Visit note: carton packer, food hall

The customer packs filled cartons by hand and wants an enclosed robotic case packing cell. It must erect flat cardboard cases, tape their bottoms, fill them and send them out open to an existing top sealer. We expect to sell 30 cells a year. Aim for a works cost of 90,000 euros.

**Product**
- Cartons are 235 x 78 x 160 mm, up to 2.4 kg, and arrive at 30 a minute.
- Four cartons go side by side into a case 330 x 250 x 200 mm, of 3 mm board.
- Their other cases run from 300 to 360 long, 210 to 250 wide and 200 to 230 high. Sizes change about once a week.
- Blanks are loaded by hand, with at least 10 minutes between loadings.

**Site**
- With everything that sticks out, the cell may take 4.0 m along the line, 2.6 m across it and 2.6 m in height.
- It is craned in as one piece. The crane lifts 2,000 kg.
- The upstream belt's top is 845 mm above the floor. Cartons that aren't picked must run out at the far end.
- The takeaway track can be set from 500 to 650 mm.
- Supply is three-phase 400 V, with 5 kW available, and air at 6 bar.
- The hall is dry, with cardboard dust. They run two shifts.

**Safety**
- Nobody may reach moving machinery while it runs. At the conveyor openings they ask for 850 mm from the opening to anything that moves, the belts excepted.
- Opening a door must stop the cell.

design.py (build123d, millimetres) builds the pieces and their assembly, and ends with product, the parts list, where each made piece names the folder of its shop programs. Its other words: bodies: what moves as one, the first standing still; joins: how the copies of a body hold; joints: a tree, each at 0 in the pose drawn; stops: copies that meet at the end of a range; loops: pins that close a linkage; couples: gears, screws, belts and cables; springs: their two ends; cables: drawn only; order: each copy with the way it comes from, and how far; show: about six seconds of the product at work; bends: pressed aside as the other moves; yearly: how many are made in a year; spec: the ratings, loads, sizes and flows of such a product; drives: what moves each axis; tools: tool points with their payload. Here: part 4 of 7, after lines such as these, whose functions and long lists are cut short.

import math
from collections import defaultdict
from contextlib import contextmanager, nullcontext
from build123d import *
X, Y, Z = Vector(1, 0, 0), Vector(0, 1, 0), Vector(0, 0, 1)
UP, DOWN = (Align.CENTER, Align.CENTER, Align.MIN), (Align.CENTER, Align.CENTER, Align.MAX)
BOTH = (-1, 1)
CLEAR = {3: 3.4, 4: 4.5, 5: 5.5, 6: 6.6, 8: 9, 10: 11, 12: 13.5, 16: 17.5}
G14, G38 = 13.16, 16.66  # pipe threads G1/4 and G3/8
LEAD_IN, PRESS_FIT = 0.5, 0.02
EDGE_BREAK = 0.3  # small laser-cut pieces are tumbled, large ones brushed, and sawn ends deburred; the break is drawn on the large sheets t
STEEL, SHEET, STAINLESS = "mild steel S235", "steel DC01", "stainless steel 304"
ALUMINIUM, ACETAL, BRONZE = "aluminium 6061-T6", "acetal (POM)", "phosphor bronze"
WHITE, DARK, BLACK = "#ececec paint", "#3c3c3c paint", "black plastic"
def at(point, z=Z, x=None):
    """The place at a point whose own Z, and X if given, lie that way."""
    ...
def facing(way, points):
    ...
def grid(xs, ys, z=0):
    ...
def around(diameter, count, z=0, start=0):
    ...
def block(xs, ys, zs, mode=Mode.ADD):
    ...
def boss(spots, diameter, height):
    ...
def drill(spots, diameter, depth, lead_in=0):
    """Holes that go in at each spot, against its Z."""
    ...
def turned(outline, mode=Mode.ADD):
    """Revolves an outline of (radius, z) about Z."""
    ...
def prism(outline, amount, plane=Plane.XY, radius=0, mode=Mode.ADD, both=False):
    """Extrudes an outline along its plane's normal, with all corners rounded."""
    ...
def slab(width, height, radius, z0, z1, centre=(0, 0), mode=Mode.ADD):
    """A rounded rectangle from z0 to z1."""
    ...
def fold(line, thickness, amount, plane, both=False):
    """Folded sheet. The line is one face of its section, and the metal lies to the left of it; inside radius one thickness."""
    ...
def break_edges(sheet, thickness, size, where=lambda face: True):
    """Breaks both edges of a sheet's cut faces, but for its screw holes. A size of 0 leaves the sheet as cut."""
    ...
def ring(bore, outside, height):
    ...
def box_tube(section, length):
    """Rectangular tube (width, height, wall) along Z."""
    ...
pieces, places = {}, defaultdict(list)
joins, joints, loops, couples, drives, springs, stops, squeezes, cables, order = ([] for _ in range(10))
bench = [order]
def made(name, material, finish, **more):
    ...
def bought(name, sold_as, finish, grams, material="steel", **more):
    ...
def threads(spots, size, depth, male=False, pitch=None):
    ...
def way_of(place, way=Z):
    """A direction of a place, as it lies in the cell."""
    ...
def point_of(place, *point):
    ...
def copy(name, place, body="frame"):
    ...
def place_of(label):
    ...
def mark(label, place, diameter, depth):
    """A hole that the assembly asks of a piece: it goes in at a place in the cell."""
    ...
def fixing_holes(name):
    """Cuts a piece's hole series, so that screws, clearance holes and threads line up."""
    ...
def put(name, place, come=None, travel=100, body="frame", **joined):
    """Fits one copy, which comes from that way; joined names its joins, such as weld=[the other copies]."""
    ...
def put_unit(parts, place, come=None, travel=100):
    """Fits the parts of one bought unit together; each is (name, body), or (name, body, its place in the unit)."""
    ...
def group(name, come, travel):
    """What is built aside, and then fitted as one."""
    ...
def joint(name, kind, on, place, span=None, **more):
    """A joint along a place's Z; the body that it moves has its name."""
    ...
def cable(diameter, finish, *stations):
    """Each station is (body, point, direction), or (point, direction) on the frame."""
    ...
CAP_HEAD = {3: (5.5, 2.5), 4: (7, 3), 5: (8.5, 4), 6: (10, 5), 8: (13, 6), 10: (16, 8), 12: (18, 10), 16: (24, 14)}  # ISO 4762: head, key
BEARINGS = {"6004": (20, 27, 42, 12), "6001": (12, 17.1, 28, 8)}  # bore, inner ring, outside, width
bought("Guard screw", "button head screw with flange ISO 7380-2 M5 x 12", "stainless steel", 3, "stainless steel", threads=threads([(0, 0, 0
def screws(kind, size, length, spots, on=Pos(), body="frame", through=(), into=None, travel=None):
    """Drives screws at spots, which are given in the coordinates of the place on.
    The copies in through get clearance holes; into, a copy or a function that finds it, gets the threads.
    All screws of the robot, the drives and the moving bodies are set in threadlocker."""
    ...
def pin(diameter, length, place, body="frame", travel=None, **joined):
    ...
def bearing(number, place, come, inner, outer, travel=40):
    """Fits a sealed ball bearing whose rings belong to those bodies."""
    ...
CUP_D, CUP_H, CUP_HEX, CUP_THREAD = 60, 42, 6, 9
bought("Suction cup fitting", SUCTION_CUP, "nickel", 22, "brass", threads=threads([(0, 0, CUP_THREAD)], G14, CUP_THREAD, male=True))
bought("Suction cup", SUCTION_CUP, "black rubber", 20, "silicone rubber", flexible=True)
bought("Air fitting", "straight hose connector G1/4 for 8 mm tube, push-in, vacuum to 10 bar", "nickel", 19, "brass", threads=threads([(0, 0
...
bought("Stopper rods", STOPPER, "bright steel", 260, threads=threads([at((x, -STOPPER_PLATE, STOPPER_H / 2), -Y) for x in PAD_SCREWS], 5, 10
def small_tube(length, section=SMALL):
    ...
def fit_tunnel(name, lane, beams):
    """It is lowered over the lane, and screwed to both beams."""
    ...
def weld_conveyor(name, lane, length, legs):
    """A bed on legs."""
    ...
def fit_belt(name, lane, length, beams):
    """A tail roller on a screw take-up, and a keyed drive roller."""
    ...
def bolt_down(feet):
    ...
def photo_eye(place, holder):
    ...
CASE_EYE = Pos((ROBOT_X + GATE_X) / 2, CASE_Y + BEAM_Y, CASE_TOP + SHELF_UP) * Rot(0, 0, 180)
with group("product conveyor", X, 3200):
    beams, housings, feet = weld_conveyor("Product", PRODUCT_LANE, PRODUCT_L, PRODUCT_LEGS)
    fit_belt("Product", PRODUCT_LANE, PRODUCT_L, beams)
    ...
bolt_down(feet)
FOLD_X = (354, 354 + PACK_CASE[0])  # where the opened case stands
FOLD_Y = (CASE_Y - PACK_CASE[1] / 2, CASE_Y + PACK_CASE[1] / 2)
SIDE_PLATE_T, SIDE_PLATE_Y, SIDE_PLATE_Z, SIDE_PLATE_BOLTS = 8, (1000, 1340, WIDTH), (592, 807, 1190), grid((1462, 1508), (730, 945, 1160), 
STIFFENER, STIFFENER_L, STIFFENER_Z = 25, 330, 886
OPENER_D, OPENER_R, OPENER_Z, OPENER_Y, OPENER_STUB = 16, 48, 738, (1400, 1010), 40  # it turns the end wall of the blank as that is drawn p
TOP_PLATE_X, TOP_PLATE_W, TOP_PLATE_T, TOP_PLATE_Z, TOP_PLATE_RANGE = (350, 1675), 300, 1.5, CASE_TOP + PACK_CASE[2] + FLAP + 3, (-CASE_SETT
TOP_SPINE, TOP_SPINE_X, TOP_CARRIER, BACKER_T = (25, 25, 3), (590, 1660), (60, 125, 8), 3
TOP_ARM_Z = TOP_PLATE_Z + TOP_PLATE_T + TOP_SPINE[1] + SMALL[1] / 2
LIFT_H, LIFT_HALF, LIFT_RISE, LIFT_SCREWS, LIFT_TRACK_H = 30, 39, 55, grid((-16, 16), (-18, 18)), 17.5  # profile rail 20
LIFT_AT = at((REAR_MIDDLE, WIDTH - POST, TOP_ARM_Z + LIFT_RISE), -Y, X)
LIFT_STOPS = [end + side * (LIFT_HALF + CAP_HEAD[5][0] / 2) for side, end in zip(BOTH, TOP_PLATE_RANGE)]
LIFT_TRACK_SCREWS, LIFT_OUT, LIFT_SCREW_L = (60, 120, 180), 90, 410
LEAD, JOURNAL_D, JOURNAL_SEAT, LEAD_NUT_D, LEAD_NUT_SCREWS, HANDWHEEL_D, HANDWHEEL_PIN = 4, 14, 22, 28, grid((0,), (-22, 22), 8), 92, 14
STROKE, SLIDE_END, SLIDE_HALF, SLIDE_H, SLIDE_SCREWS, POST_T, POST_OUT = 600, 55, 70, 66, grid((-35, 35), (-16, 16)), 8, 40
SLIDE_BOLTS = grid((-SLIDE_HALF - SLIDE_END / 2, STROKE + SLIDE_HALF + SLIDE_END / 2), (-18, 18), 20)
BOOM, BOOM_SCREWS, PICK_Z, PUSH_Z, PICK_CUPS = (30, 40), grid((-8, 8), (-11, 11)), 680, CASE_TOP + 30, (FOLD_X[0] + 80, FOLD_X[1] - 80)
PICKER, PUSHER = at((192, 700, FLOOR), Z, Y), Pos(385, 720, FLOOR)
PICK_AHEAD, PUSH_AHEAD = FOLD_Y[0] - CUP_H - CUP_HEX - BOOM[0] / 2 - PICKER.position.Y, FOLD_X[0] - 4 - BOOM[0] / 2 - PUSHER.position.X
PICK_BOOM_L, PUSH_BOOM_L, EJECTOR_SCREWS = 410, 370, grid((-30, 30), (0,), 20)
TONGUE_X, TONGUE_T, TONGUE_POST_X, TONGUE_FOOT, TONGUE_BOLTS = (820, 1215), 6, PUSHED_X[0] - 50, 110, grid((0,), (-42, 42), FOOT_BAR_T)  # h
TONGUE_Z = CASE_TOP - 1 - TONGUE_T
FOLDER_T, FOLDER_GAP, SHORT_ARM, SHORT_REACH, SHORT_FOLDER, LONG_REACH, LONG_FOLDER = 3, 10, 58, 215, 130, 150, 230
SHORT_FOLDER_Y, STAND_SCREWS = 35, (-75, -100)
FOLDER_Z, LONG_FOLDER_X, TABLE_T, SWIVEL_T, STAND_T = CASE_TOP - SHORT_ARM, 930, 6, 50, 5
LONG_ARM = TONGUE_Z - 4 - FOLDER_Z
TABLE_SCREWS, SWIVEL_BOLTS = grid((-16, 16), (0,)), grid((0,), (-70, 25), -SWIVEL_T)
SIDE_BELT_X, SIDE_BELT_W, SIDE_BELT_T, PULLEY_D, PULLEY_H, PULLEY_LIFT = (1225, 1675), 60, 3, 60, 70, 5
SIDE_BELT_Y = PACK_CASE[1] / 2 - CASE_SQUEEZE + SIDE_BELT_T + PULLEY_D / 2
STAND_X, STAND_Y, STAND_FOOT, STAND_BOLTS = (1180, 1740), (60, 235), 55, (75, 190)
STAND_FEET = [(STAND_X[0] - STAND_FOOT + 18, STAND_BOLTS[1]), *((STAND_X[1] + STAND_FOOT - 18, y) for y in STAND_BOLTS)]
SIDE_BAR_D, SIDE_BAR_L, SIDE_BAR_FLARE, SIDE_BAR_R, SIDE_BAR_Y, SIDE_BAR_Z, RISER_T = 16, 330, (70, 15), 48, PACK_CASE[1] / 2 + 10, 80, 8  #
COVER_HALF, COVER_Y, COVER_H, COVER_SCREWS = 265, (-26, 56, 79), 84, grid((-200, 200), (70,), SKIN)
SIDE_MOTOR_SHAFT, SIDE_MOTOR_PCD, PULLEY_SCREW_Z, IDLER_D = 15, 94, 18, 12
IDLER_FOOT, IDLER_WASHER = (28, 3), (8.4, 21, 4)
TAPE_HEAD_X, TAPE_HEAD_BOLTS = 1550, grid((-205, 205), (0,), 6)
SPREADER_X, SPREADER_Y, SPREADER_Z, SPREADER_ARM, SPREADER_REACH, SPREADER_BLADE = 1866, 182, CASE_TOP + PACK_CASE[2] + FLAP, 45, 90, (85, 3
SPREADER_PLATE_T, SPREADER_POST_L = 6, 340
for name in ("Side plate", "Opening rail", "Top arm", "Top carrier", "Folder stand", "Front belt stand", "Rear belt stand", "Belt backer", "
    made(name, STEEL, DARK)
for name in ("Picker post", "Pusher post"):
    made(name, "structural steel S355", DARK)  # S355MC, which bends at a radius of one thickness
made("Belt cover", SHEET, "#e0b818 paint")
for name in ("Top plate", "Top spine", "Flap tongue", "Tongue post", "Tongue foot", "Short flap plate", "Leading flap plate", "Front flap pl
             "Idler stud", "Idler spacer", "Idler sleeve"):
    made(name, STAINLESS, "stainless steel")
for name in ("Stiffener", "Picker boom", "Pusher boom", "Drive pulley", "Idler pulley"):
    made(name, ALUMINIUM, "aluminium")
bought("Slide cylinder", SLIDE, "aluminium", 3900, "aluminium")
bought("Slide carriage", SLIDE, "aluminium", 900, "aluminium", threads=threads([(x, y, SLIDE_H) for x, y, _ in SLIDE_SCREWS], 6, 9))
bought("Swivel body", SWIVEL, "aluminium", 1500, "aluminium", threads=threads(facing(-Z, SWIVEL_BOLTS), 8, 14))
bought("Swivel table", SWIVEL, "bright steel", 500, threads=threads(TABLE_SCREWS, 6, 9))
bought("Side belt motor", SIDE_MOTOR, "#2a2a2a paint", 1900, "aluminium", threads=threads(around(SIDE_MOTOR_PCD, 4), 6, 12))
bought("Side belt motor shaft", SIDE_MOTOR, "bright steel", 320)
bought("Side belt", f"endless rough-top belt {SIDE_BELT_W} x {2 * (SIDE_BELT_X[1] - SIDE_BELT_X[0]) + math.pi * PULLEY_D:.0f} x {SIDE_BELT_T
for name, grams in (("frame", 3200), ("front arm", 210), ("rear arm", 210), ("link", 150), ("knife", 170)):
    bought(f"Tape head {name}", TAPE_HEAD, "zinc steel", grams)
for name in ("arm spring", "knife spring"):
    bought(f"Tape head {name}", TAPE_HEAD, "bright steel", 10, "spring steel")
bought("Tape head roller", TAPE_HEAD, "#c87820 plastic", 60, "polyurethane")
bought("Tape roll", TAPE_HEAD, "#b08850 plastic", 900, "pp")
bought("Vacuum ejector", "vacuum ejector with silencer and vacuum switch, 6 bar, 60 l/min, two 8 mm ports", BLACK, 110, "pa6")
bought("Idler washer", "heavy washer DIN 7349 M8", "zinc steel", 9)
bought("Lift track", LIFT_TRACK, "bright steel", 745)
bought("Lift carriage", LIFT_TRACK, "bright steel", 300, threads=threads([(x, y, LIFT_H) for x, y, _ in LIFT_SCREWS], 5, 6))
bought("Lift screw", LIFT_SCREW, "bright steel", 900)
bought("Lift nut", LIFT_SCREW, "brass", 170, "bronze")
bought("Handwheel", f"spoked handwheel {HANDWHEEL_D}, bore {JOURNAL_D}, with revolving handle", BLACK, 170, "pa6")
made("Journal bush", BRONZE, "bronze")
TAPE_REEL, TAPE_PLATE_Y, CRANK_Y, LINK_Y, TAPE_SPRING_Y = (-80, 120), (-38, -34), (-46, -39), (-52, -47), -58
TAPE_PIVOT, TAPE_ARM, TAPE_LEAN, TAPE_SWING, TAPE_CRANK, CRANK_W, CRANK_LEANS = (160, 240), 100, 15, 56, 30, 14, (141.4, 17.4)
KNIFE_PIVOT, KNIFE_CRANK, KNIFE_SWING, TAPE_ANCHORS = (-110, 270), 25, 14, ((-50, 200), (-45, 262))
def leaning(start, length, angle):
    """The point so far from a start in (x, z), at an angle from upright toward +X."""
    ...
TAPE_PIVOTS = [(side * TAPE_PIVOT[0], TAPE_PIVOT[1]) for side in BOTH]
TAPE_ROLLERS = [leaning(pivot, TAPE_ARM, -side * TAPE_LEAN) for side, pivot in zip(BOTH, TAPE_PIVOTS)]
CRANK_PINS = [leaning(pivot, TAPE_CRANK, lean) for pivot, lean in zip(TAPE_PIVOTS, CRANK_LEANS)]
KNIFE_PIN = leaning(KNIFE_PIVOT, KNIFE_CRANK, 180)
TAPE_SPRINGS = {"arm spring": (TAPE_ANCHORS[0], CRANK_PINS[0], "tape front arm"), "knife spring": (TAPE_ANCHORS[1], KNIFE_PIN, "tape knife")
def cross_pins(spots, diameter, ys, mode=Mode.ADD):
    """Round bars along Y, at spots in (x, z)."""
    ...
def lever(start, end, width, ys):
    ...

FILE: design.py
def make_tape_head_frame():
    top, (back, front) = CASE_TOP - FLOOR - 7, TAPE_PLATE_Y
    limits = [leaning(leaning(pivot, 20, lean), side * (CRANK_W / 2 + 3), lean + 90)
              for pivot, start, swing in ((TAPE_PIVOTS[0], CRANK_LEANS[0], TAPE_SWING), (KNIFE_PIVOT, 180, KNIFE_SWING)) for side, lean in zip(BOTH, (start, start + swing))]
    with BuildPart() as frame:
        slab(440, -2 * back, 5, 0, 6)
        prism([(-190, 0), (190, 0), (190, top - 30), (160, top), (-160, top), (-190, top - 30)], back - front, Plane.XZ.offset(-back))
        cross_pins([TAPE_REEL], 76, (front, 26))
        cross_pins([(-178, 205)], 16, (front, 26))  # guides the tape to the first roller
        cross_pins(TAPE_PIVOTS, 22, (front, 27.9))
        cross_pins(limits, 6, (CRANK_Y[0], back))
        cross_pins(TAPE_ANCHORS, 5, (TAPE_SPRING_Y - 5, back))
        cross_pins([*TAPE_PIVOTS, KNIFE_PIVOT], 12.06, (back, 28), Mode.SUBTRACT)
        drill(TAPE_HEAD_BOLTS, CLEAR[6], 6)
    return frame.part


def tape_arm(number):
    pivot, roller, crank = TAPE_PIVOTS[number], TAPE_ROLLERS[number], CRANK_PINS[number]
    with BuildPart() as arm:
        cross_pins([pivot], 12, (CRANK_Y[0], 33))
        lever(pivot, roller, 18, (28, 33))
        cross_pins([roller], 10, (-26, 33))
        lever(pivot, crank, CRANK_W, CRANK_Y)
        cross_pins([crank], 5, (LINK_Y[0] - 1 if number else TAPE_SPRING_Y - 5, CRANK_Y[1]))
        cross_pins([crank], 9, (LINK_Y[0] - 1.5, LINK_Y[0] - 0.1))
    return arm.part


def make_tape_head_front_arm():
    return tape_arm(0)


def make_tape_head_rear_arm():
    return tape_arm(1)


def make_tape_head_link():
    with BuildPart() as link:
        lever(*CRANK_PINS, 12, LINK_Y)
        cross_pins(CRANK_PINS, 5.06, LINK_Y, Mode.SUBTRACT)
    return link.part


def make_tape_head_knife():
    (x, z), face = KNIFE_PIVOT, TAPE_PLATE_Y[1] + 0.1
    with BuildPart() as knife:
        cross_pins([KNIFE_PIVOT], 12, (CRANK_Y[0], face + 4))
        prism([(x - 9, z - 8), (-10, 283), (38, 320), (35, 330), (x - 9, z + 6)], -4, Plane.XZ.offset(-face), 2)
        prism([(-15, 285), (-12, 285), (-12, 300), (-15, 308)], face - 26, Plane.XZ.offset(-face))  # blade, bevelled
        lever(KNIFE_PIVOT, KNIFE_PIN, CRANK_W, CRANK_Y)
        cross_pins([KNIFE_PIN], 5, (TAPE_SPRING_Y - 5, CRANK_Y[1]))
    return knife.part


def tape_spring(name):
    start, end, _ = TAPE_SPRINGS[name]
    return ring(6.4, 8, math.dist(start, end) - 5)


def make_tape_head_arm_spring():
    return tape_spring("arm spring")


def make_tape_head_knife_spring():
    return tape_spring("knife spring")


def make_tape_head_roller():
    with BuildPart() as roller:
        Cylinder(21, 52)
        Cylinder(5, 52, mode=Mode.SUBTRACT)
    return roller.part


def make_tape_roll():
    with BuildPart() as roll:
        Cylinder(110, 48)
        Cylinder(38, 48, mode=Mode.SUBTRACT)
    return roll.part


def fit_slide(name, place, hand, ahead, height, way_out):
    """A rodless cylinder on the bed, with a post and a boom on its carriage."""
    cylinder = put_unit([("Slide cylinder", "frame"), ("Slide carriage", name)], place, Z, (70, way_out))
    screws("Cap", 6, 30, SLIDE_BOLTS, place, into=bed, travel=(90, way_out))
    top = place * Pos(0, 0, SLIDE_H)
    post = put(f"{name.title()} post", top, Z, 20, name)
    screws("Cap", 6, 16, [(x, y, POST_T) for x, y, _ in SLIDE_SCREWS], top, name, through=[post])
    root = place * at((ahead, hand * POST_OUT, height - FLOOR), Y * hand, X)
    arm = put(f"{name.title()} boom", root, way_of(root), 20, name)
    screws("Cap", 6, 20, facing(-Z, [(x, y, -POST_T) for x, y, _ in BOOM_SCREWS]), root, name, through=[post])
    joint(name, "slide", "frame", place * at((0, 0, 50), X), [0, STROKE])
    drives.append({"joint": name, "by": cylinder, "rated": 480, "peak": 480, "speed": 500})
    stops.extend({"joint": name, "at": end, "between": cylinder[::-1]} for end in (0, STROKE))
    return post, arm


def fit_swivel(name, plate, place, holder, grip, hand, turn=0):
    """An actuator on a plate of that thickness, with a blade on its table."""
    table = Rot(0, 0, turn)
    swivel = put_unit([("Swivel body", "frame"), ("Swivel table", name, table)], place, Z, 100)
    screws("Cap", 8, 16, facing(-Z, [(x, y, z - grip) for x, y, z in SWIVEL_BOLTS]), place, through=holder)
    put(plate, place * table, way_of(place), 10, name)
    screws("Cap", 6, 10, [(x, y, FOLDER_T) for x, y, _ in TABLE_SCREWS], place * table, name)
    joint(name, "hinge", "frame", place * at((0, 0, 0), Z * hand), [0, 90])
    drives.append({"joint": name, "by": swivel, "rated": 7, "peak": 7, "speed": 300})
    return place


def fit_folder(name, plate, origin, axis, hand=1):
    place = at(origin, axis, Z.cross(axis))
    stand = put("Folder stand", place, Z, 20)
    screws("Cap", 6, 12, facing(Y, [(0, FLOOR - FOLDER_Z + STAND_T, z) for z in STAND_SCREWS]), place, into=bed)
    return fit_swivel(name, plate, place, [stand], STAND_T, hand)


def weld_spreader_post(side, housing):
    place = at((SPREADER_X, CASE_Y + side * SPREADER_Y, SPREADER_Z), X, Y)
    post = put("Spreader post", Pos(SPREADER_X - SWIVEL_T - SPREADER_PLATE_T - SMALL[0] / 2, CASE_Y + side * BEAM_Y, CASE_TOP), Z, weld=housing)
    put("Spreader plate", place * at((0, 0, -SWIVEL_T - SPREADER_PLATE_T / 2), Z * side, X * side), X, 20, weld=post)
    return place


def fit_tape_head(place):
    def axle(spot, y=0):
        return at((spot[0], y, spot[1]), Y)

    arms, coils = ("tape front arm", "tape rear arm"), {}
    for name, (start, end, body) in TAPE_SPRINGS.items():
        way = (axle(end).position - axle(start).position).normalized()
        coils[name] = (axle(start, TAPE_SPRING_Y).position + way * 2.5, axle(end, TAPE_SPRING_Y).position - way * 2.5, way, body)
    frame, front, _, _, knife, *labels = put_unit([
        ("Tape head frame", "frame"), ("Tape head front arm", arms[0]), ("Tape head rear arm", arms[1]), ("Tape head link", "tape link"), ("Tape head knife", "tape knife"),
        *((f"Tape head {name}", "frame", at(start, way)) for name, (start, _, way, _) in coils.items()),
        ("Tape roll", "frame", axle(TAPE_REEL)), *(("Tape head roller", arm, axle(spot)) for arm, spot in zip(arms, TAPE_ROLLERS))], place, Z, 400)
    screws("Cap", 6, 12, TAPE_HEAD_BOLTS, place, into=bed)
    joint(arms[0], "hinge", "frame", place * axle(TAPE_PIVOTS[0]), [0, TAPE_SWING])
    joint("tape link", "hinge", arms[0], place * axle(CRANK_PINS[0], sum(LINK_Y) / 2))
    joint(arms[1], "hinge", "frame", place * axle(TAPE_PIVOTS[1]))
    joint("tape knife", "hinge", "frame", place * axle(KNIFE_PIVOT, sum(TAPE_PLATE_Y) / 2), [0, KNIFE_SWING])
    loops.append({"between": ["tape link", arms[1]], "at": list((place * axle(CRANK_PINS[1], sum(LINK_Y) / 2)).position), "axis": list(Y)})
    stops.extend({"joint": name, "at": end, "between": [piece, frame]} for name, piece, swing in ((arms[0], front, TAPE_SWING), ("tape knife", knife, KNIFE_SWING)) for end in (0, swing))
    springs.extend({"copy": label, "from": ["frame", point_of(place, start)], "to": [body, point_of(place, end)]} for label, (start, end, _, body) in zip(labels, coils.values()))


def fit_top_plate():
    body, wheel = "top plate", "top handwheel"
    line = Pos(REAR_MIDDLE, WIDTH - POST - LIFT_OUT, 0)
    _, carriage = put_unit([("Lift track", "frame"), ("Lift carriage", body)], LIFT_AT, -Y, 40)
    screws("Cap", 5, 16, grid((0,), LIFT_TRACK_SCREWS, LIFT_TRACK_H - 8.5), LIFT_AT, into=middle_posts[1])
    ends = screws("Cap", 5, 25, grid((0,), LIFT_STOPS, LIFT_TRACK_H), LIFT_AT, into=middle_posts[1])
    with group(body, -Y, (20, Z * 130, X * 2900)):
        plate = put("Top plate", Pos(TOP_PLATE_X[0], CASE_Y, TOP_PLATE_Z), body=body)
        spine = put("Top spine", at((TOP_SPINE_X[0], CASE_Y, TOP_ARM_Z - (SMALL[1] + TOP_SPINE[1]) / 2), X), Z, 20, body, weld=plate)
        arm = put("Top arm", LIFT_AT * Pos(0, -LIFT_RISE, LIFT_H + TOP_CARRIER[2]), Z, 20, body, weld=spine)
        carrier = put("Top carrier", LIFT_AT * Pos(0, 0, LIFT_H), Y, 20, body, weld=arm)
        nut_seat = line * at((0, 0, TOP_ARM_Z - SMALL[1] / 2), -Z, X)
        mark(arm, nut_seat, LEAD_NUT_D + 0.1, SMALL[1])
        nut = put("Lift nut", nut_seat, -Z, 50, body)
        screws("Cap", 5, 14, LEAD_NUT_SCREWS, nut_seat, body, into=arm)
    screws("Cap", 5, 12, [(x, y, LIFT_H + TOP_CARRIER[2]) for x, y, _ in LIFT_SCREWS], LIFT_AT, body, through=[carrier])
    seat = line * Pos(0, 0, LIFT_BRACKET_Z + SMALL[1] / 2)
    mark(lift_bracket, seat, JOURNAL_SEAT, SMALL[1])
    put("Journal bush", seat, Z, 50, press=lift_bracket)
    screw = put("Lift screw", seat * Pos(0, 0, 3), Z, 500, wheel)
    hub = seat * at((0, 0, -SMALL[1] - 0.1), -Z, -Y)
    put("Handwheel", hub, -Z, 40, wheel)
    pin(4, 28, hub * at((0, -14, HANDWHEEL_PIN), Y), wheel, press=screw)
    joint(wheel, "hinge", "frame", hub, [360 * end / LEAD for end in TOP_PLATE_RANGE], holds_by=[nut, screw])
    joint(body, "slide", "frame", LIFT_AT * at((0, 0, LIFT_TRACK_H), Y), list(TOP_PLATE_RANGE))
    couples.append({"follows": body, "drive": wheel, "ratio": LEAD / 360, "between": [nut, screw], "unit": True})
    stops.extend({"joint": body, "at": end, "between": [carriage, stop]} for end, stop in zip(TOP_PLATE_RANGE, ends))


def fit_side_belt(name, side):
    belt_joint, idler_joint, deck = f"{name.lower()} side belt", f"{name.lower()} idler", Pos(0, CASE_Y, CASE_TOP)
    tail, head = (deck * Pos(x, side * SIDE_BELT_Y, 0) for x in SIDE_BELT_X)
    with group(belt_joint, Z, 300):
        stand = put(f"{name} belt stand", deck)
        middle = deck * Pos(sum(SIDE_BELT_X) / 2, side * SIDE_BELT_Y, 0) * Rot(0, 0, 90 - 90 * side)
        put("Belt backer", middle, Z, weld=stand)
        riser = put("Side bar riser", deck * at((STAND_X[0] - RISER_T / 2, 0, 0), X * side, Y * side), -X, 20, weld=stand)
        put("Side bar", deck * at((STAND_X[0] - RISER_T, side * SIDE_BAR_Y, SIDE_BAR_Z), Z * -side, -X), -X, 20, weld=riser)
        motor = put_unit([("Side belt motor", "frame"), ("Side belt motor shaft", belt_joint)], head * Pos(0, 0, -STAND_T), -Z, 50)
        screws("Button", 6, 16, [spot for spot in around(SIDE_MOTOR_PCD, 4) if spot[1] * side > -1], head, through=[stand])
        driver = put("Drive pulley", head * Pos(0, 0, PULLEY_LIFT), Z, 40, belt_joint)
        screws("Set", 6, 16, [at((SIDE_MOTOR_SHAFT / 2 + 15, 0, PULLEY_LIFT + PULLEY_SCREW_Z), X)], head, belt_joint)
        with group(idler_joint, Z, 20):
            idler = put("Idler pulley", tail * Pos(0, 0, PULLEY_LIFT), body=idler_joint)
            rings = [bearing("6001", tail * Pos(0, 0, PULLEY_LIFT), -Z, "frame", idler_joint)]
            put("Idler sleeve", tail * Pos(0, 0, PULLEY_LIFT + BEARINGS["6001"][3]), Z, 80)
            rings.append(bearing("6001", tail * at((0, 0, PULLEY_LIFT + PULLEY_H), -Z), Z, "frame", idler_joint))
            joins.extend([outer, idler, "press"] for _, outer in rings)
            put("Idler stud", tail, Z, 80, press=[inner for inner, _ in rings])
            put("Idler spacer", tail, -Z, 10)
        put("Idler washer", tail * at((0, 0, -STAND_T), -Z), -Z, 10)
        screws("Cap", 8, 25, [at((0, 0, -STAND_T - IDLER_WASHER[2]), -Z)], tail)
        belt = copy("Side belt", tail * Pos(0, 0, PULLEY_LIFT + PULLEY_H / 2))
        bench[-1].append({"put": [belt], "in_place": "wound"})  # slipped over the slackened pulleys
        put("Belt cover", middle, Z, 90)
        screws("Button", 5, 8, COVER_SCREWS, middle, into=stand)
    screws("Cap", 6, 12, [(x, CASE_Y + side * y, FLOOR + STAND_T) for x, y in STAND_FEET], into=bed)
    joint(belt_joint, "hinge", "frame", head * at((0, 0, 0), Z * side))
    joint(idler_joint, "hinge", "frame", tail * at((0, 0, 0), Z * side))
    couples.append({"follows": idler_joint, "drive": belt_joint, "between": [idler, driver], "belt": belt})
    drives.append({"joint": belt_joint, "by": motor, "rated": 5, "peak": 6, "speed": 600})
    return head


fit_tape_head(Pos(TAPE_HEAD_X, CASE_Y, FLOOR))
tongue = Pos(TONGUE_POST_X, CASE_Y, FLOOR)
with group("flap tongue", Z, 50):
    foot = put("Tongue foot", tongue)
    stem = put("Tongue post", tongue * Pos(0, 0, FOOT_BAR_T), Z, weld=foot)
    put("Flap tongue", Pos(0, CASE_Y, TONGUE_Z), Z, weld=stem)
screws("Cap", 6, 16, TONGUE_BOLTS, tongue, into=bed)
FOLDERS = [
    fit_folder("front long folder", "Front flap plate", (LONG_FOLDER_X, FOLD_Y[0] - LONG_ARM - FOLDER_GAP, FOLDER_Z), X),
    fit_folder("rear long folder", "Rear flap plate", (LONG_FOLDER_X, FOLD_Y[1] + LONG_ARM + FOLDER_GAP, FOLDER_Z), X, -1),
    fit_folder("trailing folder", "Short flap plate", (FOLD_X[0] - SHORT_ARM - FOLDER_GAP, CASE_Y + SHORT_FOLDER_Y, FOLDER_Z), -Y),
    fit_folder("leading folder", "Leading flap plate", (FOLD_X[1] + SHORT_ARM + FOLDER_GAP, CASE_Y - SHORT_FOLDER_Y, FOLDER_Z), Y),
]
SIDE_MOTORS = [fit_side_belt(name, side) for name, side in zip(("Front", "Rear"), BOTH)]
fit_slide("pusher", PUSHER, 1, PUSH_AHEAD, PUSH_Z, -Y * 520)
picker_post, picker_boom = fit_slide("picker", PICKER, -1, PICK_AHEAD, PICK_Z, Y * 1000)
PICK_PORTS = [at((x, FOLD_Y[0] - CUP_H - CUP_HEX, PICK_Z), -Y) for x in PICK_CUPS]
for port in PICK_PORTS:
    suction_cup(port, BOOM[0], "picker")
    mark(picker_boom, port * Pos(0, 0, BOOM[0]), G14, BOOM[0])
PICK_EJECTOR = PICKER * at((PICK_AHEAD * 0.36, POST_T - POST_OUT, 200), Y, -X)
put("Vacuum ejector", PICK_EJECTOR, -X, 20, "picker")
screws("Cap", 4, 30, EJECTOR_SCREWS, PICK_EJECTOR, "picker", into=picker_post)

SIDE_PLATE_AT = at((POST, 0, 0), X, Y)
with group("side plate", X, (30, Y * 700)):
    side_plate = put("Side plate", SIDE_PLATE_AT)
    put("Opening rail", Pos(POST + SIDE_PLATE_T, OPENER_Y[0], OPENER_Z), X, weld=side_plate)
    stiffener = put("Stiffener", SIDE_PLATE_AT * Pos(SIDE_PLATE_Y[0] + STIFFENER_L / 2, STIFFENER_Z, 0), -X, 20)
    screws("Button", 6, 20, grid((-130, 130), (0,), SIDE_PLATE_T), place_of(stiffener), through=[side_plate])
    for x in (-130, 130):
        mark(stiffener, place_of(stiffener) * Pos(x, 0, 0), 6, STIFFENER)
screws("Cap", 5, 14, SIDE_PLATE_BOLTS, SIDE_PLATE_AT, through=[side_plate], into=member_at)
fit_top_plate()

with group("case conveyor", Y, (50, X * 1800)):
    beams, housings, feet = weld_conveyor("Case", CASE_LANE, CASE_L, CASE_LEGS)
    seats = [weld_spreader_post(*row) for row in zip(BOTH, housings)]
    shelf = put("Cylinder shelf", Pos(SHELF_X[0], CASE_Y, CASE_TOP), Y, weld=beams[1])
    fit_belt("Case", CASE_LANE, CASE_L, beams)
    SPREADERS = [fit_swivel(f"{name.lower()} spreader", f"{name} spreader", seat, [], SPREADER_PLATE_T, side, -90 * side) for name, side, seat in zip(("Front", "Rear"), BOTH, seats)]
    for side, beam in zip(BOTH, beams):
        place = Pos(CASE_TAIL + CASE_L / 2, CASE_Y, CASE_TOP) * Rot(0, 0, 90 - 90 * side)
        put("Case guide", place, Y * -side, 90)
        screws("Button", 5, 8, CASE_GUIDE_SCREWS, place, into=beam)
    for name, x, head_piece in (("case clamp", ROBOT_X, "Clamp pad"), ("case gate", GATE_X, "Gate finger")):
        place = Pos(x, STOPPER_Y, CASE_TOP + SHELF_UP)
        cylinder = put_unit([("Stopper cylinder", "frame"), ("Stopper rods", name)], place, Z, 20)
        screws("Cap", 5, 45, STOPPER_SCREWS, place, into=shelf)
        nose = place * at((0, -STOPPER_PLATE, STOPPER_H / 2), -Y, X)
        put(head_piece, nose, -Y, 20, name)
        screws("Cap", 5, 12, grid(PAD_SCREWS, (0,), PAD_SEAT), nose, name)
        joint(name, "slide", "frame", nose, [0, STOPPER_STROKE])
        drives.append({"joint": name, "by": cylinder, "rated": 180, "peak": 185, "speed": 300})
    photo_eye(CASE_EYE, shelf)
    put("Tunnel fin", at((LENGTH - TUNNEL_T, 0, 0), X, Y), -Y, 20, weld=fit_tunnel("Case tunnel", CASE_LANE, beams))
bolt_down(feet)


# ---------------------------------------------------------------- blank magazine

SLOPE, MAGAZINE_L, SUPPORT, SUPPORT_FLANGE_T = 22, 732, (40, 120, 3), 10
SUPPORT_BOLTS = grid((SUPPORT_BOLT_X,), SUPPORT_BOLT_DROPS, SUPPORT_FLANGE_T)
MAGAZINE = Pos(0, WIDTH + SUPPORT_FLANGE_T + SUPPORT[1], 470) * Rot(SLOPE, 0, 0)
BLANK_X = (104, 104 + PACK_CASE[0] + PACK_CASE[1])
BLANK_RAIL_OUT, BLANK_RAIL_H, BLANK_RAIL_T, BLANK_RAIL_Y, BLANK_SLOTS = 56, 50, 3, (-165, 740), ((60, 310), (350, 600))
FIXED_FOOT_Y = (30, MAGAZINE_L)
SETTING_X, SETTING_Y, SETTING_RANGE = BLANK_X[1] + 36, (-100, 682), (-100, 320)
GUIDE_ROD_Y, GUIDE_SLEEVE_L, GUIDE_SLEEVE_D, LEAD_SCREW_Y, LEAD_SCREW_DROP = 70, 200, 28, 476, 2
ROD_SEAT, COLLAR_L = SHAFT_D + 0.3, 14
TRACK_Y, TRACK_SCREWS, SLIDER_AT, SLIDER_HALF, SLIDER_H, SLIDER_SCREWS = (-80, 672), (-60, 140, 380, 652), 480, 29, 16, grid((-12.5, 12.5), (-12.5, 12.5))  # miniature rail 15 with the long carriage
LEDGE, FINGER_H, FOLLOWER_T, FOLLOWER_TOE, PARKING_SCREW = (30, 4), 240, 6, -100, (12, 40)
CORD_X, CORD_EYE, REEL_Y, REEL_SCREWS = 32, 40, -72, grid((-18, 18), (-8,), 22)  # a spring reel draws the follower down the slope
SHOE_T, SHOE_SCREWS, SHOE_WASHER = 15, grid((627, 667), (0,), 15), (6.4, 18, 1.6)  # the setting beam's outer end slides on the tie, so that the lead screw carries no weight
SHELF_Z, HOOD_X, HOOD_Y, HOOD_Z, HOOD_T, HOOD_TABS, HOOD_TAB_L = 345, (89, 1121), (WIDTH + 12, 1670), (350, 1150), 3, (590, 850), 36

for name in ("Magazine support", "Support flange", "Support cap", "Magazine beam", "Magazine end beam", "Magazine tie", "Setting beam", "Guide sleeve", "Magazine shelf"):
    made(name, STEEL, DARK)
made("Magazine hood", SHEET, WHITE)
made("Setting shoe", ACETAL, BLACK)
bought("Shoe washer", "large washer ISO 7093 M6", "stainless steel", 3, "stainless steel")
bought("Spring reel", "constant-force spring reel, 30 N, with 800 of cord", BLACK, 120, "pa6")
for name in ("Fixed blank rail", "Setting blank rail", "Blank ledge", "Blank finger", "Guide rod", "Follower"):
    made(name, STAINLESS, "stainless steel")
LEAD_SCREW = f"trapezoidal lead screw Tr20 x {LEAD} with machined ends and bronze flange nut"
TRACK = f"profile rail and carriage miniature 15, long, {TRACK_Y[1] - TRACK_Y[0]} long"
bought("Lead screw", LEAD_SCREW, "bright steel", 2300)
bought("Lead nut", LEAD_SCREW, "brass", 170, "bronze")
bought("Sleeve bush", "wrapped bush 20 x 23 x 20, PTFE lined", "bright steel", 15)
bought("Stop collar", "adjusting collar DIN 705 A 20", "zinc steel", 52, threads=threads([at((16, 0, COLLAR_L / 2), X)], 6, 6))
bought("Follower track", TRACK, "bright steel", 652)
bought("Follower slider", TRACK, "bright steel", 92, threads=threads([(x, y, SLIDER_H) for x, y, _ in SLIDER_SCREWS], 3, 5))


def make_magazine_support():
    with BuildPart() as support:
        box_tube(SUPPORT, SUPPORT_Z[1] - SUPPORT_Z[0])
    return support.part


def make_support_flange():
    with BuildPart() as flange:
        block((-60, SUPPORT[0] / 2), (0, SUPPORT_Z[1] - SUPPORT_Z[0]), (0, SUPPORT_FLANGE_T))
        drill(SUPPORT_BOLTS, CLEAR[10], SUPPORT_FLANGE_T)
    return flange.part


def make_support_cap():
    with BuildPart() as cap:
        slab(SUPPORT[0], SUPPORT[1], 4, 0, CAP_T)
    return cap.part


def cross_bores(rod, screw, rod_depth=SMALL[0]):
    """The ways of the guide rod and the lead screw through a tube that lies up the slope; its Y points down."""
    drill([at((SMALL[0] / 2, 0, GUIDE_ROD_Y), X)], rod, rod_depth)
    drill([at((SMALL[0] / 2, LEAD_SCREW_DROP, LEAD_SCREW_Y), X)], screw, SMALL[0])


def sloping_beam(name, rod_depth):
    with BuildPart() as beam:
        with Locations((0, 0, -SMALL[1])):
            add(small_tube(MAGAZINE_L + SMALL[1], SMALL_THICK))
        split(bisect_by=Plane.XY.rotated((-SLOPE, 0, 0)))
        cross_bores(ROD_SEAT, JOURNAL_SEAT, rod_depth)
        fixing_holes(name)
    return beam.part


def make_magazine_beam():
    return sloping_beam("Magazine beam", SMALL[0] / 2)


def make_magazine_end_beam():
    return sloping_beam("Magazine end beam", SMALL[0])


def make_magazine_tie():
    return small_tube(MAGAZINE_X[1] - MAGAZINE_X[0] - SMALL[0])


def make_setting_beam():
    with BuildPart() as beam:
        with Locations((0, 0, SETTING_Y[0])):
            add(small_tube(SETTING_Y[1] - SETTING_Y[0], SMALL_THICK))
        cross_bores(GUIDE_SLEEVE_D + 0.1, LEAD_NUT_D + 0.1)
        fixing_holes("Setting beam")
    return beam.part


def make_guide_sleeve():
    with BuildPart() as sleeve:
        Cylinder(GUIDE_SLEEVE_D / 2, GUIDE_SLEEVE_L, align=DOWN)
        drill([(0, 0, 0)], 23, GUIDE_SLEEVE_L)
    return sleeve.part


def make_sleeve_bush():
    with BuildPart() as bush:
        Cylinder(23 / 2, 20, align=DOWN)
        drill([(0, 0, 0)], SHAFT_D + 0.08, 20)
    return bush.part


def make_guide_rod():
    with BuildPart() as rod:
        Cylinder(SHAFT_D / 2, MAGAZINE_X[1] - MAGAZINE_X[0] + SMALL[0] - SMALL_THICK[2], align=DOWN)
    return rod.part


def make_stop_collar():
    with BuildPart() as collar:
        Cylinder(16, COLLAR_L, align=UP)
        drill([(0, 0, COLLAR_L)], SHAFT_D + 0.04, COLLAR_L)
        drill([at((16, 0, COLLAR_L / 2), X)], 6, 10)
    return collar.part


def make_lead_screw():
    left, right, r = MAGAZINE_X[0] + SMALL[0] / 2 + 0.1, MAGAZINE_X[1] - SMALL[0] / 2 - 1, JOURNAL_D / 2 - 0.02
    with BuildPart() as screw:
        turned([(0, 12), (r, 12), (r, left), (10, left), (10, right), (r, right), (r, right + SMALL[0]), (0, right + SMALL[0])])
        drill([at((r, 0, MAGAZINE_X[0] - SMALL[0] / 2 - 3.1 - HANDWHEEL_PIN), X)], 4, JOURNAL_D)
    return screw.part

def make_lead_nut():
    with BuildPart() as nut:
        slab(32, 60, 12, 0, 8)
        Cylinder(LEAD_NUT_D / 2, SMALL[0], align=DOWN)
        drill([(0, 0, 8)], 20.1, SMALL[0] + 8)
        drill(LEAD_NUT_SCREWS, CLEAR[5], 8)
    return nut.part


def make_journal_bush():
    seat = JOURNAL_SEAT / 2 + 0.025
    with BuildPart() as bush:
        turned([(0, 3), (14, 3), (14, 0), (seat, 0), (seat, 1 - SMALL[0]), (seat - 1, -SMALL[0]), (0, -SMALL[0])])
        drill([(0, 0, 3)], JOURNAL_D + 0.1, SMALL[0] + 3, LEAD_IN)
    return bush.part


def make_handwheel():
    rim = HANDWHEEL_D / 2 - 8
    with BuildPart() as wheel:
        with BuildSketch(Plane.XZ):
            with Locations((rim, 32)):
                RectangleRounded(16, 16, 5)
        revolve(axis=Axis.Z)
        with BuildSketch(Plane.XY.offset(28)):
            with PolarLocations(rim / 2, 3, 180):
                Rectangle(rim, 14)
        extrude(amount=7)
        Cylinder(14, 36, align=UP)
        boss([(-rim, 0, 39)], 5.5, 6)
        boss([(-rim, 0, 44)], 17, 42)
        with Locations((-rim, 0, 86)):
            Cone(8.5, 5, 8, align=UP)
        drill([(0, 0, 40)], JOURNAL_D, 40)
        drill([at((0, 14, HANDWHEEL_PIN), Y)], 4, 28)
    return wheel.part


def blank_rail(hand, foot):
    """An angle with its guiding face on x = 0 and its foot to one hand; both ends of the face are cut plumb."""
    t, (low, high), lean = BLANK_RAIL_T, BLANK_RAIL_Y, BLANK_RAIL_H * math.tan(math.radians(SLOPE))
    line = [(hand * BLANK_RAIL_OUT, 0), (0, 0), (0, 12)]
    fold(line[::-hand], t, foot[1] - foot[0], Plane.XZ.offset(-foot[1]))
    prism([(low, 2 * t), (high, 2 * t), (high + lean, BLANK_RAIL_H), (low + lean, BLANK_RAIL_H)], hand * t, Plane.YZ)


def clear_of_bend(face):
    """The top and the ends of a blank rail's face, and the edge and the slots of its foot."""
    return face.center().Z > 3 * BLANK_RAIL_T or face.bounding_box().max.Z < 1.5 * BLANK_RAIL_T


def make_fixed_blank_rail(edge_break=EDGE_BREAK):
    with BuildPart() as rail:
        blank_rail(-1, FIXED_FOOT_Y)
        with BuildSketch():
            for near, far in BLANK_SLOTS:
                with Locations((MAGAZINE_X[0] - BLANK_X[0], (near + far) / 2)):
                    SlotOverall(far - near, 6, rotation=90)
        extrude(amount=BLANK_RAIL_T, mode=Mode.SUBTRACT)
        break_edges(rail, BLANK_RAIL_T, edge_break, clear_of_bend)
    return rail.part


def make_setting_blank_rail(edge_break=EDGE_BREAK):
    with BuildPart() as rail:
        blank_rail(1, SETTING_Y)
        fixing_holes("Setting blank rail")
        break_edges(rail, BLANK_RAIL_T, edge_break, clear_of_bend)
    return rail.part


def make_blank_ledge():
    with BuildPart() as ledge:
        block((-LEDGE[0] / 2, LEDGE[0] / 2), (BLANK_RAIL_Y[0], MAGAZINE_L), (0, LEDGE[1]))
    return ledge.part


def make_blank_finger():
    with BuildPart() as finger:
        fold([(0, 30), (0, -3), (12, -3)][::-1], BLANK_RAIL_T, FINGER_H / 2, Plane.XY, both=True)
    return finger.part


def make_follower_track():
    with BuildPart() as track:
        prism([(-7.5, 0), (7.5, 0), (7.5, 5.5), (6.5, 6.5), (7.5, 7.5), (7.5, 10), (-7.5, 10), (-7.5, 7.5), (-6.5, 6.5), (-7.5, 5.5)], TRACK_Y[0] - TRACK_Y[1], Plane.XZ.offset(-TRACK_Y[0]))
        drill(grid((0,), TRACK_SCREWS, 10), CLEAR[3], 10)
        drill(grid((0,), TRACK_SCREWS[1:-1], 10), 6, 4)
    return track.part


def make_follower_slider():
    side = [(7.55, 4), (7.55, 5.5), (6.55, 6.5), (7.55, 7.5), (7.55, 10.05)]
    with BuildPart() as slider:
        prism([(16, SLIDER_H), (16, 4), *side, *[(-x, z) for x, z in side[::-1]], (-16, 4), (-16, SLIDER_H)], SLIDER_HALF, Plane.XZ, both=True)
        drill([(x, y, SLIDER_H) for x, y, _ in SLIDER_SCREWS], 3, 5)
    return slider.part


def make_follower(edge_break=EDGE_BREAK):
    toe, lean = FOLLOWER_TOE, math.radians(SLOPE)
    face = Plane((0, toe, 0), x_dir=X, z_dir=(0, -math.cos(lean), math.sin(lean)))
    with BuildPart() as follower:
        fold([(toe + 60 * math.sin(lean), 60 * math.cos(lean)), (toe, 0), (PARKING_SCREW[1] + 12, 0)], FOLLOWER_T, 20, Plane.YZ, both=True)
        prism([(-20, 45), (20, 45), (20, 240), (-130, 240), (-130, 90), (-70, 45)], -FOLLOWER_T, face)
        drill([(x, y, FOLLOWER_T) for x, y, _ in SLIDER_SCREWS], CLEAR[3], FOLLOWER_T)
        block((0, CORD_X + 8), (CORD_EYE - 12, CORD_EYE + 12), (0, FOLLOWER_T))
        drill([(*PARKING_SCREW, FOLLOWER_T)], 6, FOLLOWER_T)
        drill([(CORD_X, CORD_EYE, FOLLOWER_T)], 4, FOLLOWER_T)
        break_edges(follower, FOLLOWER_T, edge_break)
    return follower.part


def make_spring_reel():
    with BuildPart() as reel:
        slab(50, 36, 4, 0, 2)
        slab(50, 78, 12, 2, REEL_SCREWS[0][2], (0, 21))
        drill(REEL_SCREWS, CLEAR[5], REEL_SCREWS[0][2])
    return reel.part


def make_shoe_washer():
    return ring(*SHOE_WASHER)


def make_setting_shoe():
    near, tie, top = SHOE_SCREWS[0][0] - 15, MAGAZINE_L - SMALL[0] - 4, SMALL[1] / 2
    with BuildPart() as shoe:
        prism([(near, -top), (tie, -top), (tie, top + 0.05), (MAGAZINE_L - 4, top + 0.05), (MAGAZINE_L - 4, top + 14), (near, top + 14)], SHOE_T)
        fillet(shoe.edges().filter_by(Axis.Z).sort_by_distance((tie, top, 0))[0], 3.5)
        drill(SHOE_SCREWS, CLEAR[6], SHOE_T)
    return shoe.part


def make_magazine_shelf(edge_break=EDGE_BREAK):
    (near, far), half = HOOD_Y, (MAGAZINE_X[1] - MAGAZINE_X[0] - SUPPORT[0]) / 2
    with BuildPart() as shelf:
        fold([(far, -22), (far, 0), (near, 0), (near, -22)], HOOD_T, half, Plane.YZ, both=True)
        fixing_holes("Magazine shelf")
        break_edges(shelf, HOOD_T, edge_break)
    return shelf.part


def make_magazine_hood(edge_break=EDGE_BREAK):
    """It closes the top and the sides between the frame and the light curtain."""
    (left, right), (near, far), (low, high) = HOOD_X, HOOD_Y, HOOD_Z
    with BuildPart() as hood:
        fold([(left, low), (left, high), (right, high), (right, low)], HOOD_T, near - far, Plane.XZ.offset(-near))
        for side, x in zip(BOTH, HOOD_X):
            for z in HOOD_TABS:
                fold([(x, near + 10), (x, WIDTH), (x + side * HOOD_TAB_L, WIDTH)][::side], HOOD_T, 25, Plane.XY.offset(z), both=True)
        block((right, right + HOOD_T), (near, near + 10), (BLANK_EYE.position.Z - 70, BLANK_EYE.position.Z + 10), Mode.SUBTRACT)
        fixing_holes("Magazine hood")
        break_edges(hood, HOOD_T, edge_break)
    return hood.part


def up_slope(x):
    return MAGAZINE * at((x, 0, 0), Y, X)


def fit_blank_rail(name, hand, body):
    place = MAGAZINE * Pos(BLANK_X[hand > 0], 0, SMALL[1] / 2)
    gate = point_of(place, hand * BLANK_RAIL_T, BLANK_RAIL_Y[0], 2 * BLANK_RAIL_T)
    with group(name.lower(), way_of(MAGAZINE), 30):
        rail = put(name, place, body=body)
        put("Blank ledge", place * Pos(-hand * LEDGE[0] / 2, 0, 2 * BLANK_RAIL_T), X * -hand, 40, body, weld=rail)
        put("Blank finger", at(Vector(gate) + Z * (FINGER_H / 2 + 15), Z * -hand, X * -hand), -Y, 40, body, weld=rail)
    return rail, place


SLOPE_UP, WIDTH_SETTING = way_of(MAGAZINE), "magazine width"
ROD_LINE, SCREW_LINE = (MAGAZINE * at((0, y, -drop), X, -Z) for y, drop in ((GUIDE_ROD_Y, 0), (LEAD_SCREW_Y, LEAD_SCREW_DROP)))
with group("magazine", Y, 220):
    sides, supports = [], []
    for x, name in zip(MAGAZINE_X, ("Magazine beam", "Magazine end beam")):
        beam = put(name, up_slope(x), X if sides else None, weld=[tie] if sides else [])
        support = put("Magazine support", Pos(x, WIDTH + SUPPORT_FLANGE_T + SUPPORT[1] / 2, SUPPORT_Z[0]), -Y, weld=beam)
        put("Support cap", place_of(support) * Pos(0, 0, SUPPORT_Z[1] - SUPPORT_Z[0]), Z, weld=support)
        put("Support flange", at((x, WIDTH, SUPPORT_Z[1]), Y, X), -Y, weld=support)
        if not sides:
            tie = put("Magazine tie", MAGAZINE * at((x + SMALL[0] / 2, MAGAZINE_L - SMALL[0] / 2, 0), X), X, weld=beam)
        sides.append(beam)
        supports.append(support)
    magazine_shelf = put("Magazine shelf", Pos(sum(MAGAZINE_X) / 2, 0, SHELF_Z), -Z, 220, weld=supports)
    with group("setting beam", SLOPE_UP, 60):
        setting = put("Setting beam", up_slope(SETTING_X), body=WIDTH_SETTING)
        sleeve_end = ROD_LINE * Pos(0, 0, SETTING_X + SMALL[0] / 2 + 5)
        sleeve = put("Guide sleeve", sleeve_end, -X, 60, WIDTH_SETTING, weld=setting)
        for end in (sleeve_end, sleeve_end * at((0, 0, -GUIDE_SLEEVE_L), -Z)):
            put("Sleeve bush", end, way_of(end), 30, WIDTH_SETTING, press=sleeve)
        nut_seat = SCREW_LINE * Pos(0, 0, SETTING_X + SMALL[0] / 2)
        nut = put("Lead nut", nut_seat, X, 50, WIDTH_SETTING)
        screws("Cap", 5, 14, LEAD_NUT_SCREWS, nut_seat, WIDTH_SETTING, into=setting)
        flank = MAGAZINE * at((SETTING_X + SMALL[0] / 2, 0, 0), X, Y)
        put("Setting shoe", flank, X, 20, WIDTH_SETTING)
        for spot in SHOE_SCREWS:
            put("Shoe washer", flank * Pos(spot), X, 10, WIDTH_SETTING)
        screws("Cap", 6, 25, SHOE_SCREWS, flank * Pos(0, 0, SHOE_WASHER[2]), WIDTH_SETTING, into=setting)
        put("Spring reel", flank * Pos(REEL_Y, 0, 0), X, 20, WIDTH_SETTING)
        screws("Cap", 5, 30, REEL_SCREWS, flank * Pos(REEL_Y, 0, 0), WIDTH_SETTING, into=setting)
    collars = [put("Stop collar", sleeve_end * Pos(0, 0, z), SLOPE_UP, 40) for z in (SETTING_RANGE[0] - GUIDE_SLEEVE_L - COLLAR_L, SETTING_RANGE[1])]
    rod_keeper = put("Stop collar", ROD_LINE * Pos(0, 0, MAGAZINE_X[1] - SMALL[0] / 2 - COLLAR_L), SLOPE_UP, 40)
    put("Guide rod", ROD_LINE * Pos(0, 0, MAGAZINE_X[1] + SMALL[0] / 2), X, 1130)
    screws("Set", 6, 6, [place_of(collar) * at((16, 0, COLLAR_L / 2), X) for collar in (*collars, rod_keeper)])
    lead_screw = put("Lead screw", SCREW_LINE, X, 1170, "handwheel")
    for x, side, beam in zip(MAGAZINE_X, BOTH, sides):
        put("Journal bush", SCREW_LINE * at((0, 0, x + side * SMALL[0] / 2), Z * side), X * side, 80, press=beam)
    hub = SCREW_LINE * at((0, 0, MAGAZINE_X[0] - SMALL[0] / 2 - 3.1), -Z, -Y)
    handwheel = put("Handwheel", hub, -X, 40, "handwheel")
    pin(4, 28, hub * at((0, -14, HANDWHEEL_PIN), Y), "handwheel", press=lead_screw)
    _, seat = fit_blank_rail("Fixed blank rail", -1, "frame")
    screws("Button", 5, 10, [(MAGAZINE_X[0] - BLANK_X[0], (near + far) / 2, BLANK_RAIL_T) for near, far in BLANK_SLOTS], seat, into=sides[0])
    rail, seat = fit_blank_rail("Setting blank rail", 1, WIDTH_SETTING)
    track = seat * Pos(SETTING_X - BLANK_X[1], 0, BLANK_RAIL_T)
    _, slider = put_unit([("Follower track", WIDTH_SETTING), ("Follower slider", "follower", Pos(0, SLIDER_AT, 0))], track, SLOPE_UP, 60)
    screws("Cap", 3, 16, grid((0,), TRACK_SCREWS[1:-1], 6), track, WIDTH_SETTING, through=[rail], into=setting)
    ends = screws("Cap", 3, 20, grid((0,), TRACK_SCREWS[::3], 10), track, WIDTH_SETTING, through=[rail], into=setting)
    put("Follower", track * Pos(0, SLIDER_AT, SLIDER_H), SLOPE_UP, 20, "follower")
    screws("Cap", 3, 10, [(x, y, FOLLOWER_T) for x, y, _ in SLIDER_SCREWS], track * Pos(0, SLIDER_AT, SLIDER_H), "follower")
    parking_screw = put("Wing screw", track * Pos(0, SLIDER_AT, 28) * Pos(*PARKING_SCREW), SLOPE_UP, 30, "follower")  # holds the follower back while blanks are loaded
    cord_eye = track * Pos(CORD_X, SLIDER_AT + CORD_EYE, SLIDER_H + FOLLOWER_T)
    put("Spring anchor", cord_eye, SLOPE_UP, 12, "follower")
for x, post in zip(MAGAZINE_X, magazine_posts):
    screws("Cap", 10, 30, SUPPORT_BOLTS, at((x, WIDTH, SUPPORT_Z[1]), Y, X), through=[post])
BLANK_EYE = at((REAR_MIDDLE - 25, WIDTH, 700), Y, -Z)  # tells the controller that a blank stands at the gate
photo_eye(BLANK_EYE, middle_posts[1])

follower_run = [y + side * (SLIDER_HALF + CAP_HEAD[3][0] / 2) - SLIDER_AT for y, side in zip(TRACK_SCREWS[::3], (1, -1))]
joint("handwheel", "hinge", "frame", SCREW_LINE * Pos(0, 0, MAGAZINE_X[0]), [360 * s / LEAD for s in SETTING_RANGE])
joint(WIDTH_SETTING, "slide", "frame", sleeve_end, list(SETTING_RANGE))
joint("follower", "slide", WIDTH_SETTING, track * at((0, SLIDER_AT, 8), Y), follower_run, holds_by=[parking_screw, rail])
cord_end = cord_eye * Pos(0, 0, ANCHOR_EYE - ROD_D / 2)
cable(1.5, "bright steel", *((body, point_of(cord_end, 0, y, 0), way_of(MAGAZINE, Y)) for body, y in ((WIDTH_SETTING, REEL_Y + 23 - SLIDER_AT - CORD_EYE), ("follower", 0))))
couples.append({"follows": WIDTH_SETTING, "drive": "handwheel", "ratio": LEAD / 360, "between": [nut, lead_screw], "unit": True})
stops.extend({"joint": WIDTH_SETTING, "at": end, "between": [sleeve, collar]} for end, collar in zip(SETTING_RANGE, collars))
stops.extend({"joint": "follower", "at": end, "between": [slider, screw]} for end, screw in zip(follower_run, ends))


# ---------------------------------------------------------------- controls

DIN_L, DIN_H, DIN_ROWS = 1240, 7.5, (10, -220)  # top-hat rail EN 60715, 35 x 7.5
UNIT_ROW, UNIT_EAR, UNIT_FOOT = 215, 9, 3
BOARD, BOARD_X, BOARD_LIFT, BOARD_HOLES = (110, 80, 1.6), -60, 10, grid((-50, 50), (-35, 35))
BRAKE_CHANNELS, BRAKE_INLET, BRAKE_KEY = (-30, 0, 30), -30, 30
# Each unit: what it is sold as, finish, grams, width, height, depth, its row and its places along the row
RAIL_UNITS = {
    "Main breaker": ("circuit breaker, 3-pole, C20, 400 V", "#d8d8d0 plastic", 360, 54, 85, 70, 1, (585,)),
    "Control breaker": ("circuit breaker, 1-pole, C6, 230 V", "#d8d8d0 plastic", 120, 22, 85, 70, 1, (480,)),
    "Contactor": ("contactor, 3-pole, 18 A, 400 V, 24 V coil, mirror contact", "#606468 plastic", 480, 45, 80, 90, 1, (380, 300)),
    "Branch breakers": ("comb of eight circuit breakers, 1-pole, C6 to C10, 230 V", "#d8d8d0 plastic", 940, 144, 85, 70, 1, (150,)),
    "Terminal row": ("row of 50 spring terminals 2.5 mm2 with earth and fuse terminals, 24 A", "#909498 plastic", 480, 260, 60, 50, 1, (-150,)),
    "Belt driver": ("brushless motor driver, 230 V, to 300 W, EtherCAT", "#30343a plastic", 550, 45, 125, 110, 0, (590, 520, 450, 380)),
    "Power supply": ("rail power supply, 230 V to 24 V, 20 A, 480 W", "aluminium", 1000, 60, 125, 125, 0, (-20,)),
    "Safety relay": ("configurable safety controller, 24 V, 20 safe inputs for contacts or OSSD pairs, 4 safe outputs with delay, monitored reset", "#f0d010 plastic", 330, 45, 100, 115, 0, (-140,)),
    "Motion controller": ("motion controller with PLC, EtherCAT, 32 inputs, 32 outputs, 24 V 1.5 A", "#30343a plastic", 900, 220, 100, 90, 0, (-330,)),
}
PLATE_UNITS = {
    "Servo drive": ("AC servo drive to 750 W, 230 V, 17 A peak, safe torque off, brake contact, EtherCAT", "#30343a plastic", 1400, 55, 160, 170, (440, 325, 210, 95)),
    "Mains filter": ("mains filter, three-phase, 400 V, 20 A", "aluminium", 1100, 55, 160, 85, (560,)),
    "Braking resistor": ("braking resistor 50 ohm, 200 W, with thermal switch", "aluminium", 350, 40, 160, 25, (382, 267, 152)),
}
BOX_W, BOX_D, BOX_LOW, VALVE_X, VALVE_TOP, OPERATOR_X, OPERATOR_TOP, OPERATOR_Z = 436, 150, 790, 1760, 1739, 2658, 1875, 1265
CONSOLE, SCREEN, SCREEN_X, SCREEN_SCREWS, STOP_BUTTON_X = (400, 300, 100), (232, 170), -50, grid((-106, 106), (-75, 75)), 135
ALARM, ALARM_AT, ALARM_SCREWS = (120, 66, 118), Pos(1621, 1382, VALVE_TOP), grid((-40, 40), (0,))
CAMERA_AT, CAMERA_SCREWS = at((ROOF_BEAMS[0], PRODUCT_Y, HEADER), -Z, Y), grid((-42, 42), (0,), 4)
SIDE_ENTRY_Z = 1550
HOOK_T, HOOK_W, HOOK_DROP, HOOK_L, HOOK_SCREWS = 5, 30, 46, 140, facing(-Z, grid((0,), (20, 40), -5))
HOOKS = [Pos(x, y, HEADER) for x, ys in ((ROOF_BEAMS[0], (280, 750, 945)), (ROBOT_BEAMS[0], (300, 945)), (ROBOT_BEAMS[1], (945,))) for y in ys]
# A light curtain spans the magazine's whole mouth. The stack is blanked out and watched, so that the cell stops when it runs out
CURTAIN_L, CURTAIN_H, CURTAIN_EAR = 1020, 35, 22
CURTAIN_AT = [at((sum(HOOD_X) / 2, HOOD_Y[1] - 18, z), way, X) for z, way in ((SHELF_Z, Z), (HOOD_Z[1], -Z))]
STOP_STATION, STOP_STATION_SCREWS = (68, 68, 53), grid((-27, 27), (-20, 20), 10)  # one at the magazine, one at the outfeed
MAGAZINE_STOP, OUTFEED_STOP = Pos(960, sum(HOOD_Y) / 2, HOOD_Z[1] + HOOD_T), at((3200, PRODUCT_Y - LANE_OUT - TUNNEL_T, 950), -Y, X)
HOOD_BUSH = Pos(1070, 1590, HOOD_Z[1] + HOOD_T)
POST_BUSHES = [at((REAR_MIDDLE + 25, WIDTH, z), Y) for z in (668, 640, 1300, 1335)]  # for the leads of the blank eye, both curtain bars and the stop
RELEASE_AT, RELEASE_SIZE, RELEASE_SCREWS = at((FRONT_MIDDLE + POST / 2, 56, 1100), X, Y), (44, 80, 40), grid((0,), (-31, 31), 4)  # within arm's reach of the platform
BOX_UNITS = {  # sold as, finish, grams, width, height, depth, box, place in it
    "Valve manifold": ("valve manifold, twelve 5/2 solenoid valves 24 V 1 W, EtherCAT node with 32 sensor inputs", "aluminium", 2600, 300, 110, 70, "Valve box", (-40, -250)),
    "Dump valve": ("monitored soft-start and dump valve G3/8, 24 V, two channels, with pressure switch", "#1f55c8 paint", 900, 60, 110, 80, "Valve box", (160, -250)),
    "Tool ejectors": ("two vacuum ejectors on one outlet, with blow-off and vacuum switch, 24 V, 60 l/min each", BLACK, 420, 70, 110, 60, "Valve box", (0, 60)),
    "Box terminals": ("terminal board with twenty spring terminals, 24 V", "#909498 plastic", 220, 110, 80, 45, "Valve box", (-125, 140)),
    "Vision computer": ("fanless vision computer, 24 V 3 A, power over Ethernet", "#30343a paint", 2400, 230, 170, 75, "Operator box", (0, -310)),
}

made("Chassis plate", "aluminium 5052-H32", "aluminium")
made("Cable hook", STEEL, WHITE)
made("Brake board", "FR4", "#1c6b35 plastic")
for name in ("Valve box", "Valve box lid", "Operator box", "Operator box lid", "Console"):
    made(name, SHEET, "#262626 paint")
made("Box tab", STEEL, "#262626 paint")
for name, (sold_as, finish, grams, *_) in (RAIL_UNITS | PLATE_UNITS | BOX_UNITS).items():
    bought(name, sold_as, finish, grams, "pa6" if "plastic" in finish else "aluminium")
for name, (*_, width, height, depth, box, spot) in BOX_UNITS.items():
    pieces[name]["threads"] = threads(facing(-Z, grid((0,), (15 - height / 2, height / 2 - 15))), 5, 12)
bought("Mounting rail", f"top-hat rail 35 x {DIN_H} x {DIN_L}", "zinc steel", 420)
bought("Board standoff", "threaded pillar M3 x 10, male and female", "brass", 2, "brass", threads=threads([(0, 0, 0)], 3, 6, male=True) + threads([(0, 0, BOARD_LIFT)], 3, 6))
bought("Cable entry", "snap-in membrane entry plate for six cables to 12 mm", "black rubber", 35, "rubber EPDM")
BUSH_HOLE = 12
bought("Cable bush", f"push-in cable bush for a hole of {BUSH_HOLE}", "black rubber", 1, "rubber EPDM")
bought("Filter fan", "snap-in filter fan 150 x 150, 24 V 7 W, 100 m3/h, with finger guard", "#d8d8d0 plastic", 520, "abs")
bought("Outlet filter", "snap-in outlet filter 150 x 150", "#d8d8d0 plastic", 160, "abs")
bought("Touch screen", "touch panel 10 inch, 24 V 0.6 A, Ethernet", "#30343a plastic", 1100, "abs", threads=threads(facing(-Z, SCREEN_SCREWS), 4, 7))
STOP_BUTTON = "emergency stop, red mushroom 40 on a yellow collar, turn to release, 2 NC, for a hole of 22.3"
bought("Stop button", STOP_BUTTON, "#d81010 plastic", 45, "pa6", threads=threads([(0, 0, -SKIN)], 22, 14, male=True, pitch=1))
bought("Stop button contacts", STOP_BUTTON, "#f0d010 plastic", 35, "pa6", threads=threads([(0, 0, -SKIN)], 22, 14, pitch=1))
ALARM_UNIT = "alarm with sounder and red flashing lamp, 24 V 0.3 A"
bought("Alarm", ALARM_UNIT, "#404040 paint", 520, "abs", threads=threads(facing(-Z, ALARM_SCREWS), 5, 12))
bought("Alarm lens", ALARM_UNIT, "#d81010 plastic", 30, "pc")
bought("Camera", "industrial camera with lens and ring light, power over Ethernet", BLACK, 380, "aluminium")
bought("Light curtain bar", f"sender or receiver of a safety light curtain, type 4, 14 resolution, {CURTAIN_L} long, with monitored blanking, 24 V", "#f0d010 paint", 950, "aluminium")
STOP_BOX = "emergency stop station 68 x 68, red mushroom 40, turn to release, 2 NC"
bought("Stop station", STOP_BOX, "#f0d010 plastic", 150, "pc")
bought("Stop station head", STOP_BOX, "#d81010 plastic", 45, "pa6")
bought("Release button", "push button in a surface box, 1 NO, 24 V", "#606468 plastic", 90, "pa6")

def make_chassis_plate():
    with BuildPart() as plate:
        Box(CHASSIS_W, CHASSIS_H, CHASSIS_T, align=DOWN)
        fixing_holes("Chassis plate")
    return plate.part


def make_mounting_rail():
    half = [(13.5, 0), (13.5, DIN_H - 1), (17.5, DIN_H - 1), (17.5, DIN_H), (12.5, DIN_H), (12.5, 1)]
    with BuildPart() as rail:
        prism(half + [(-y, z) for y, z in half[::-1]], DIN_L / 2, Plane.YZ, both=True)
        fixing_holes("Mounting rail")
    return rail.part


def rail_unit(name):
    """A stepped case with terminal shoulders, and two sprung hooks behind the rail's lips."""
    width, height, depth = RAIL_UNITS[name][3:6]
    half = [(height / 2, DIN_H), (height / 2, 0.75 * depth), (0.27 * height, 0.75 * depth), (0.27 * height, depth)]
    with BuildPart() as unit:
        prism(half + [(-y, z) for y, z in half[::-1]], width / 2, Plane.YZ, both=True)
        for side in BOTH:
            prism([(side * y, z) for y, z in ((17.5, DIN_H), (17.5, DIN_H - 1), (17, DIN_H - 1), (17.7, 3), (18.5, 3), (18.5, DIN_H))], 10, Plane.YZ, both=True)
    return unit.part


def plate_unit(name):
    width, height, depth = PLATE_UNITS[name][3:6]
    with BuildPart() as unit:
        slab(width, height + 4 * UNIT_EAR, 3, 0, UNIT_FOOT)
        slab(width, height, 3, 0, depth)
        drill(grid((0,), (-height / 2 - UNIT_EAR, height / 2 + UNIT_EAR), UNIT_FOOT), CLEAR[5], UNIT_FOOT)
    return unit.part
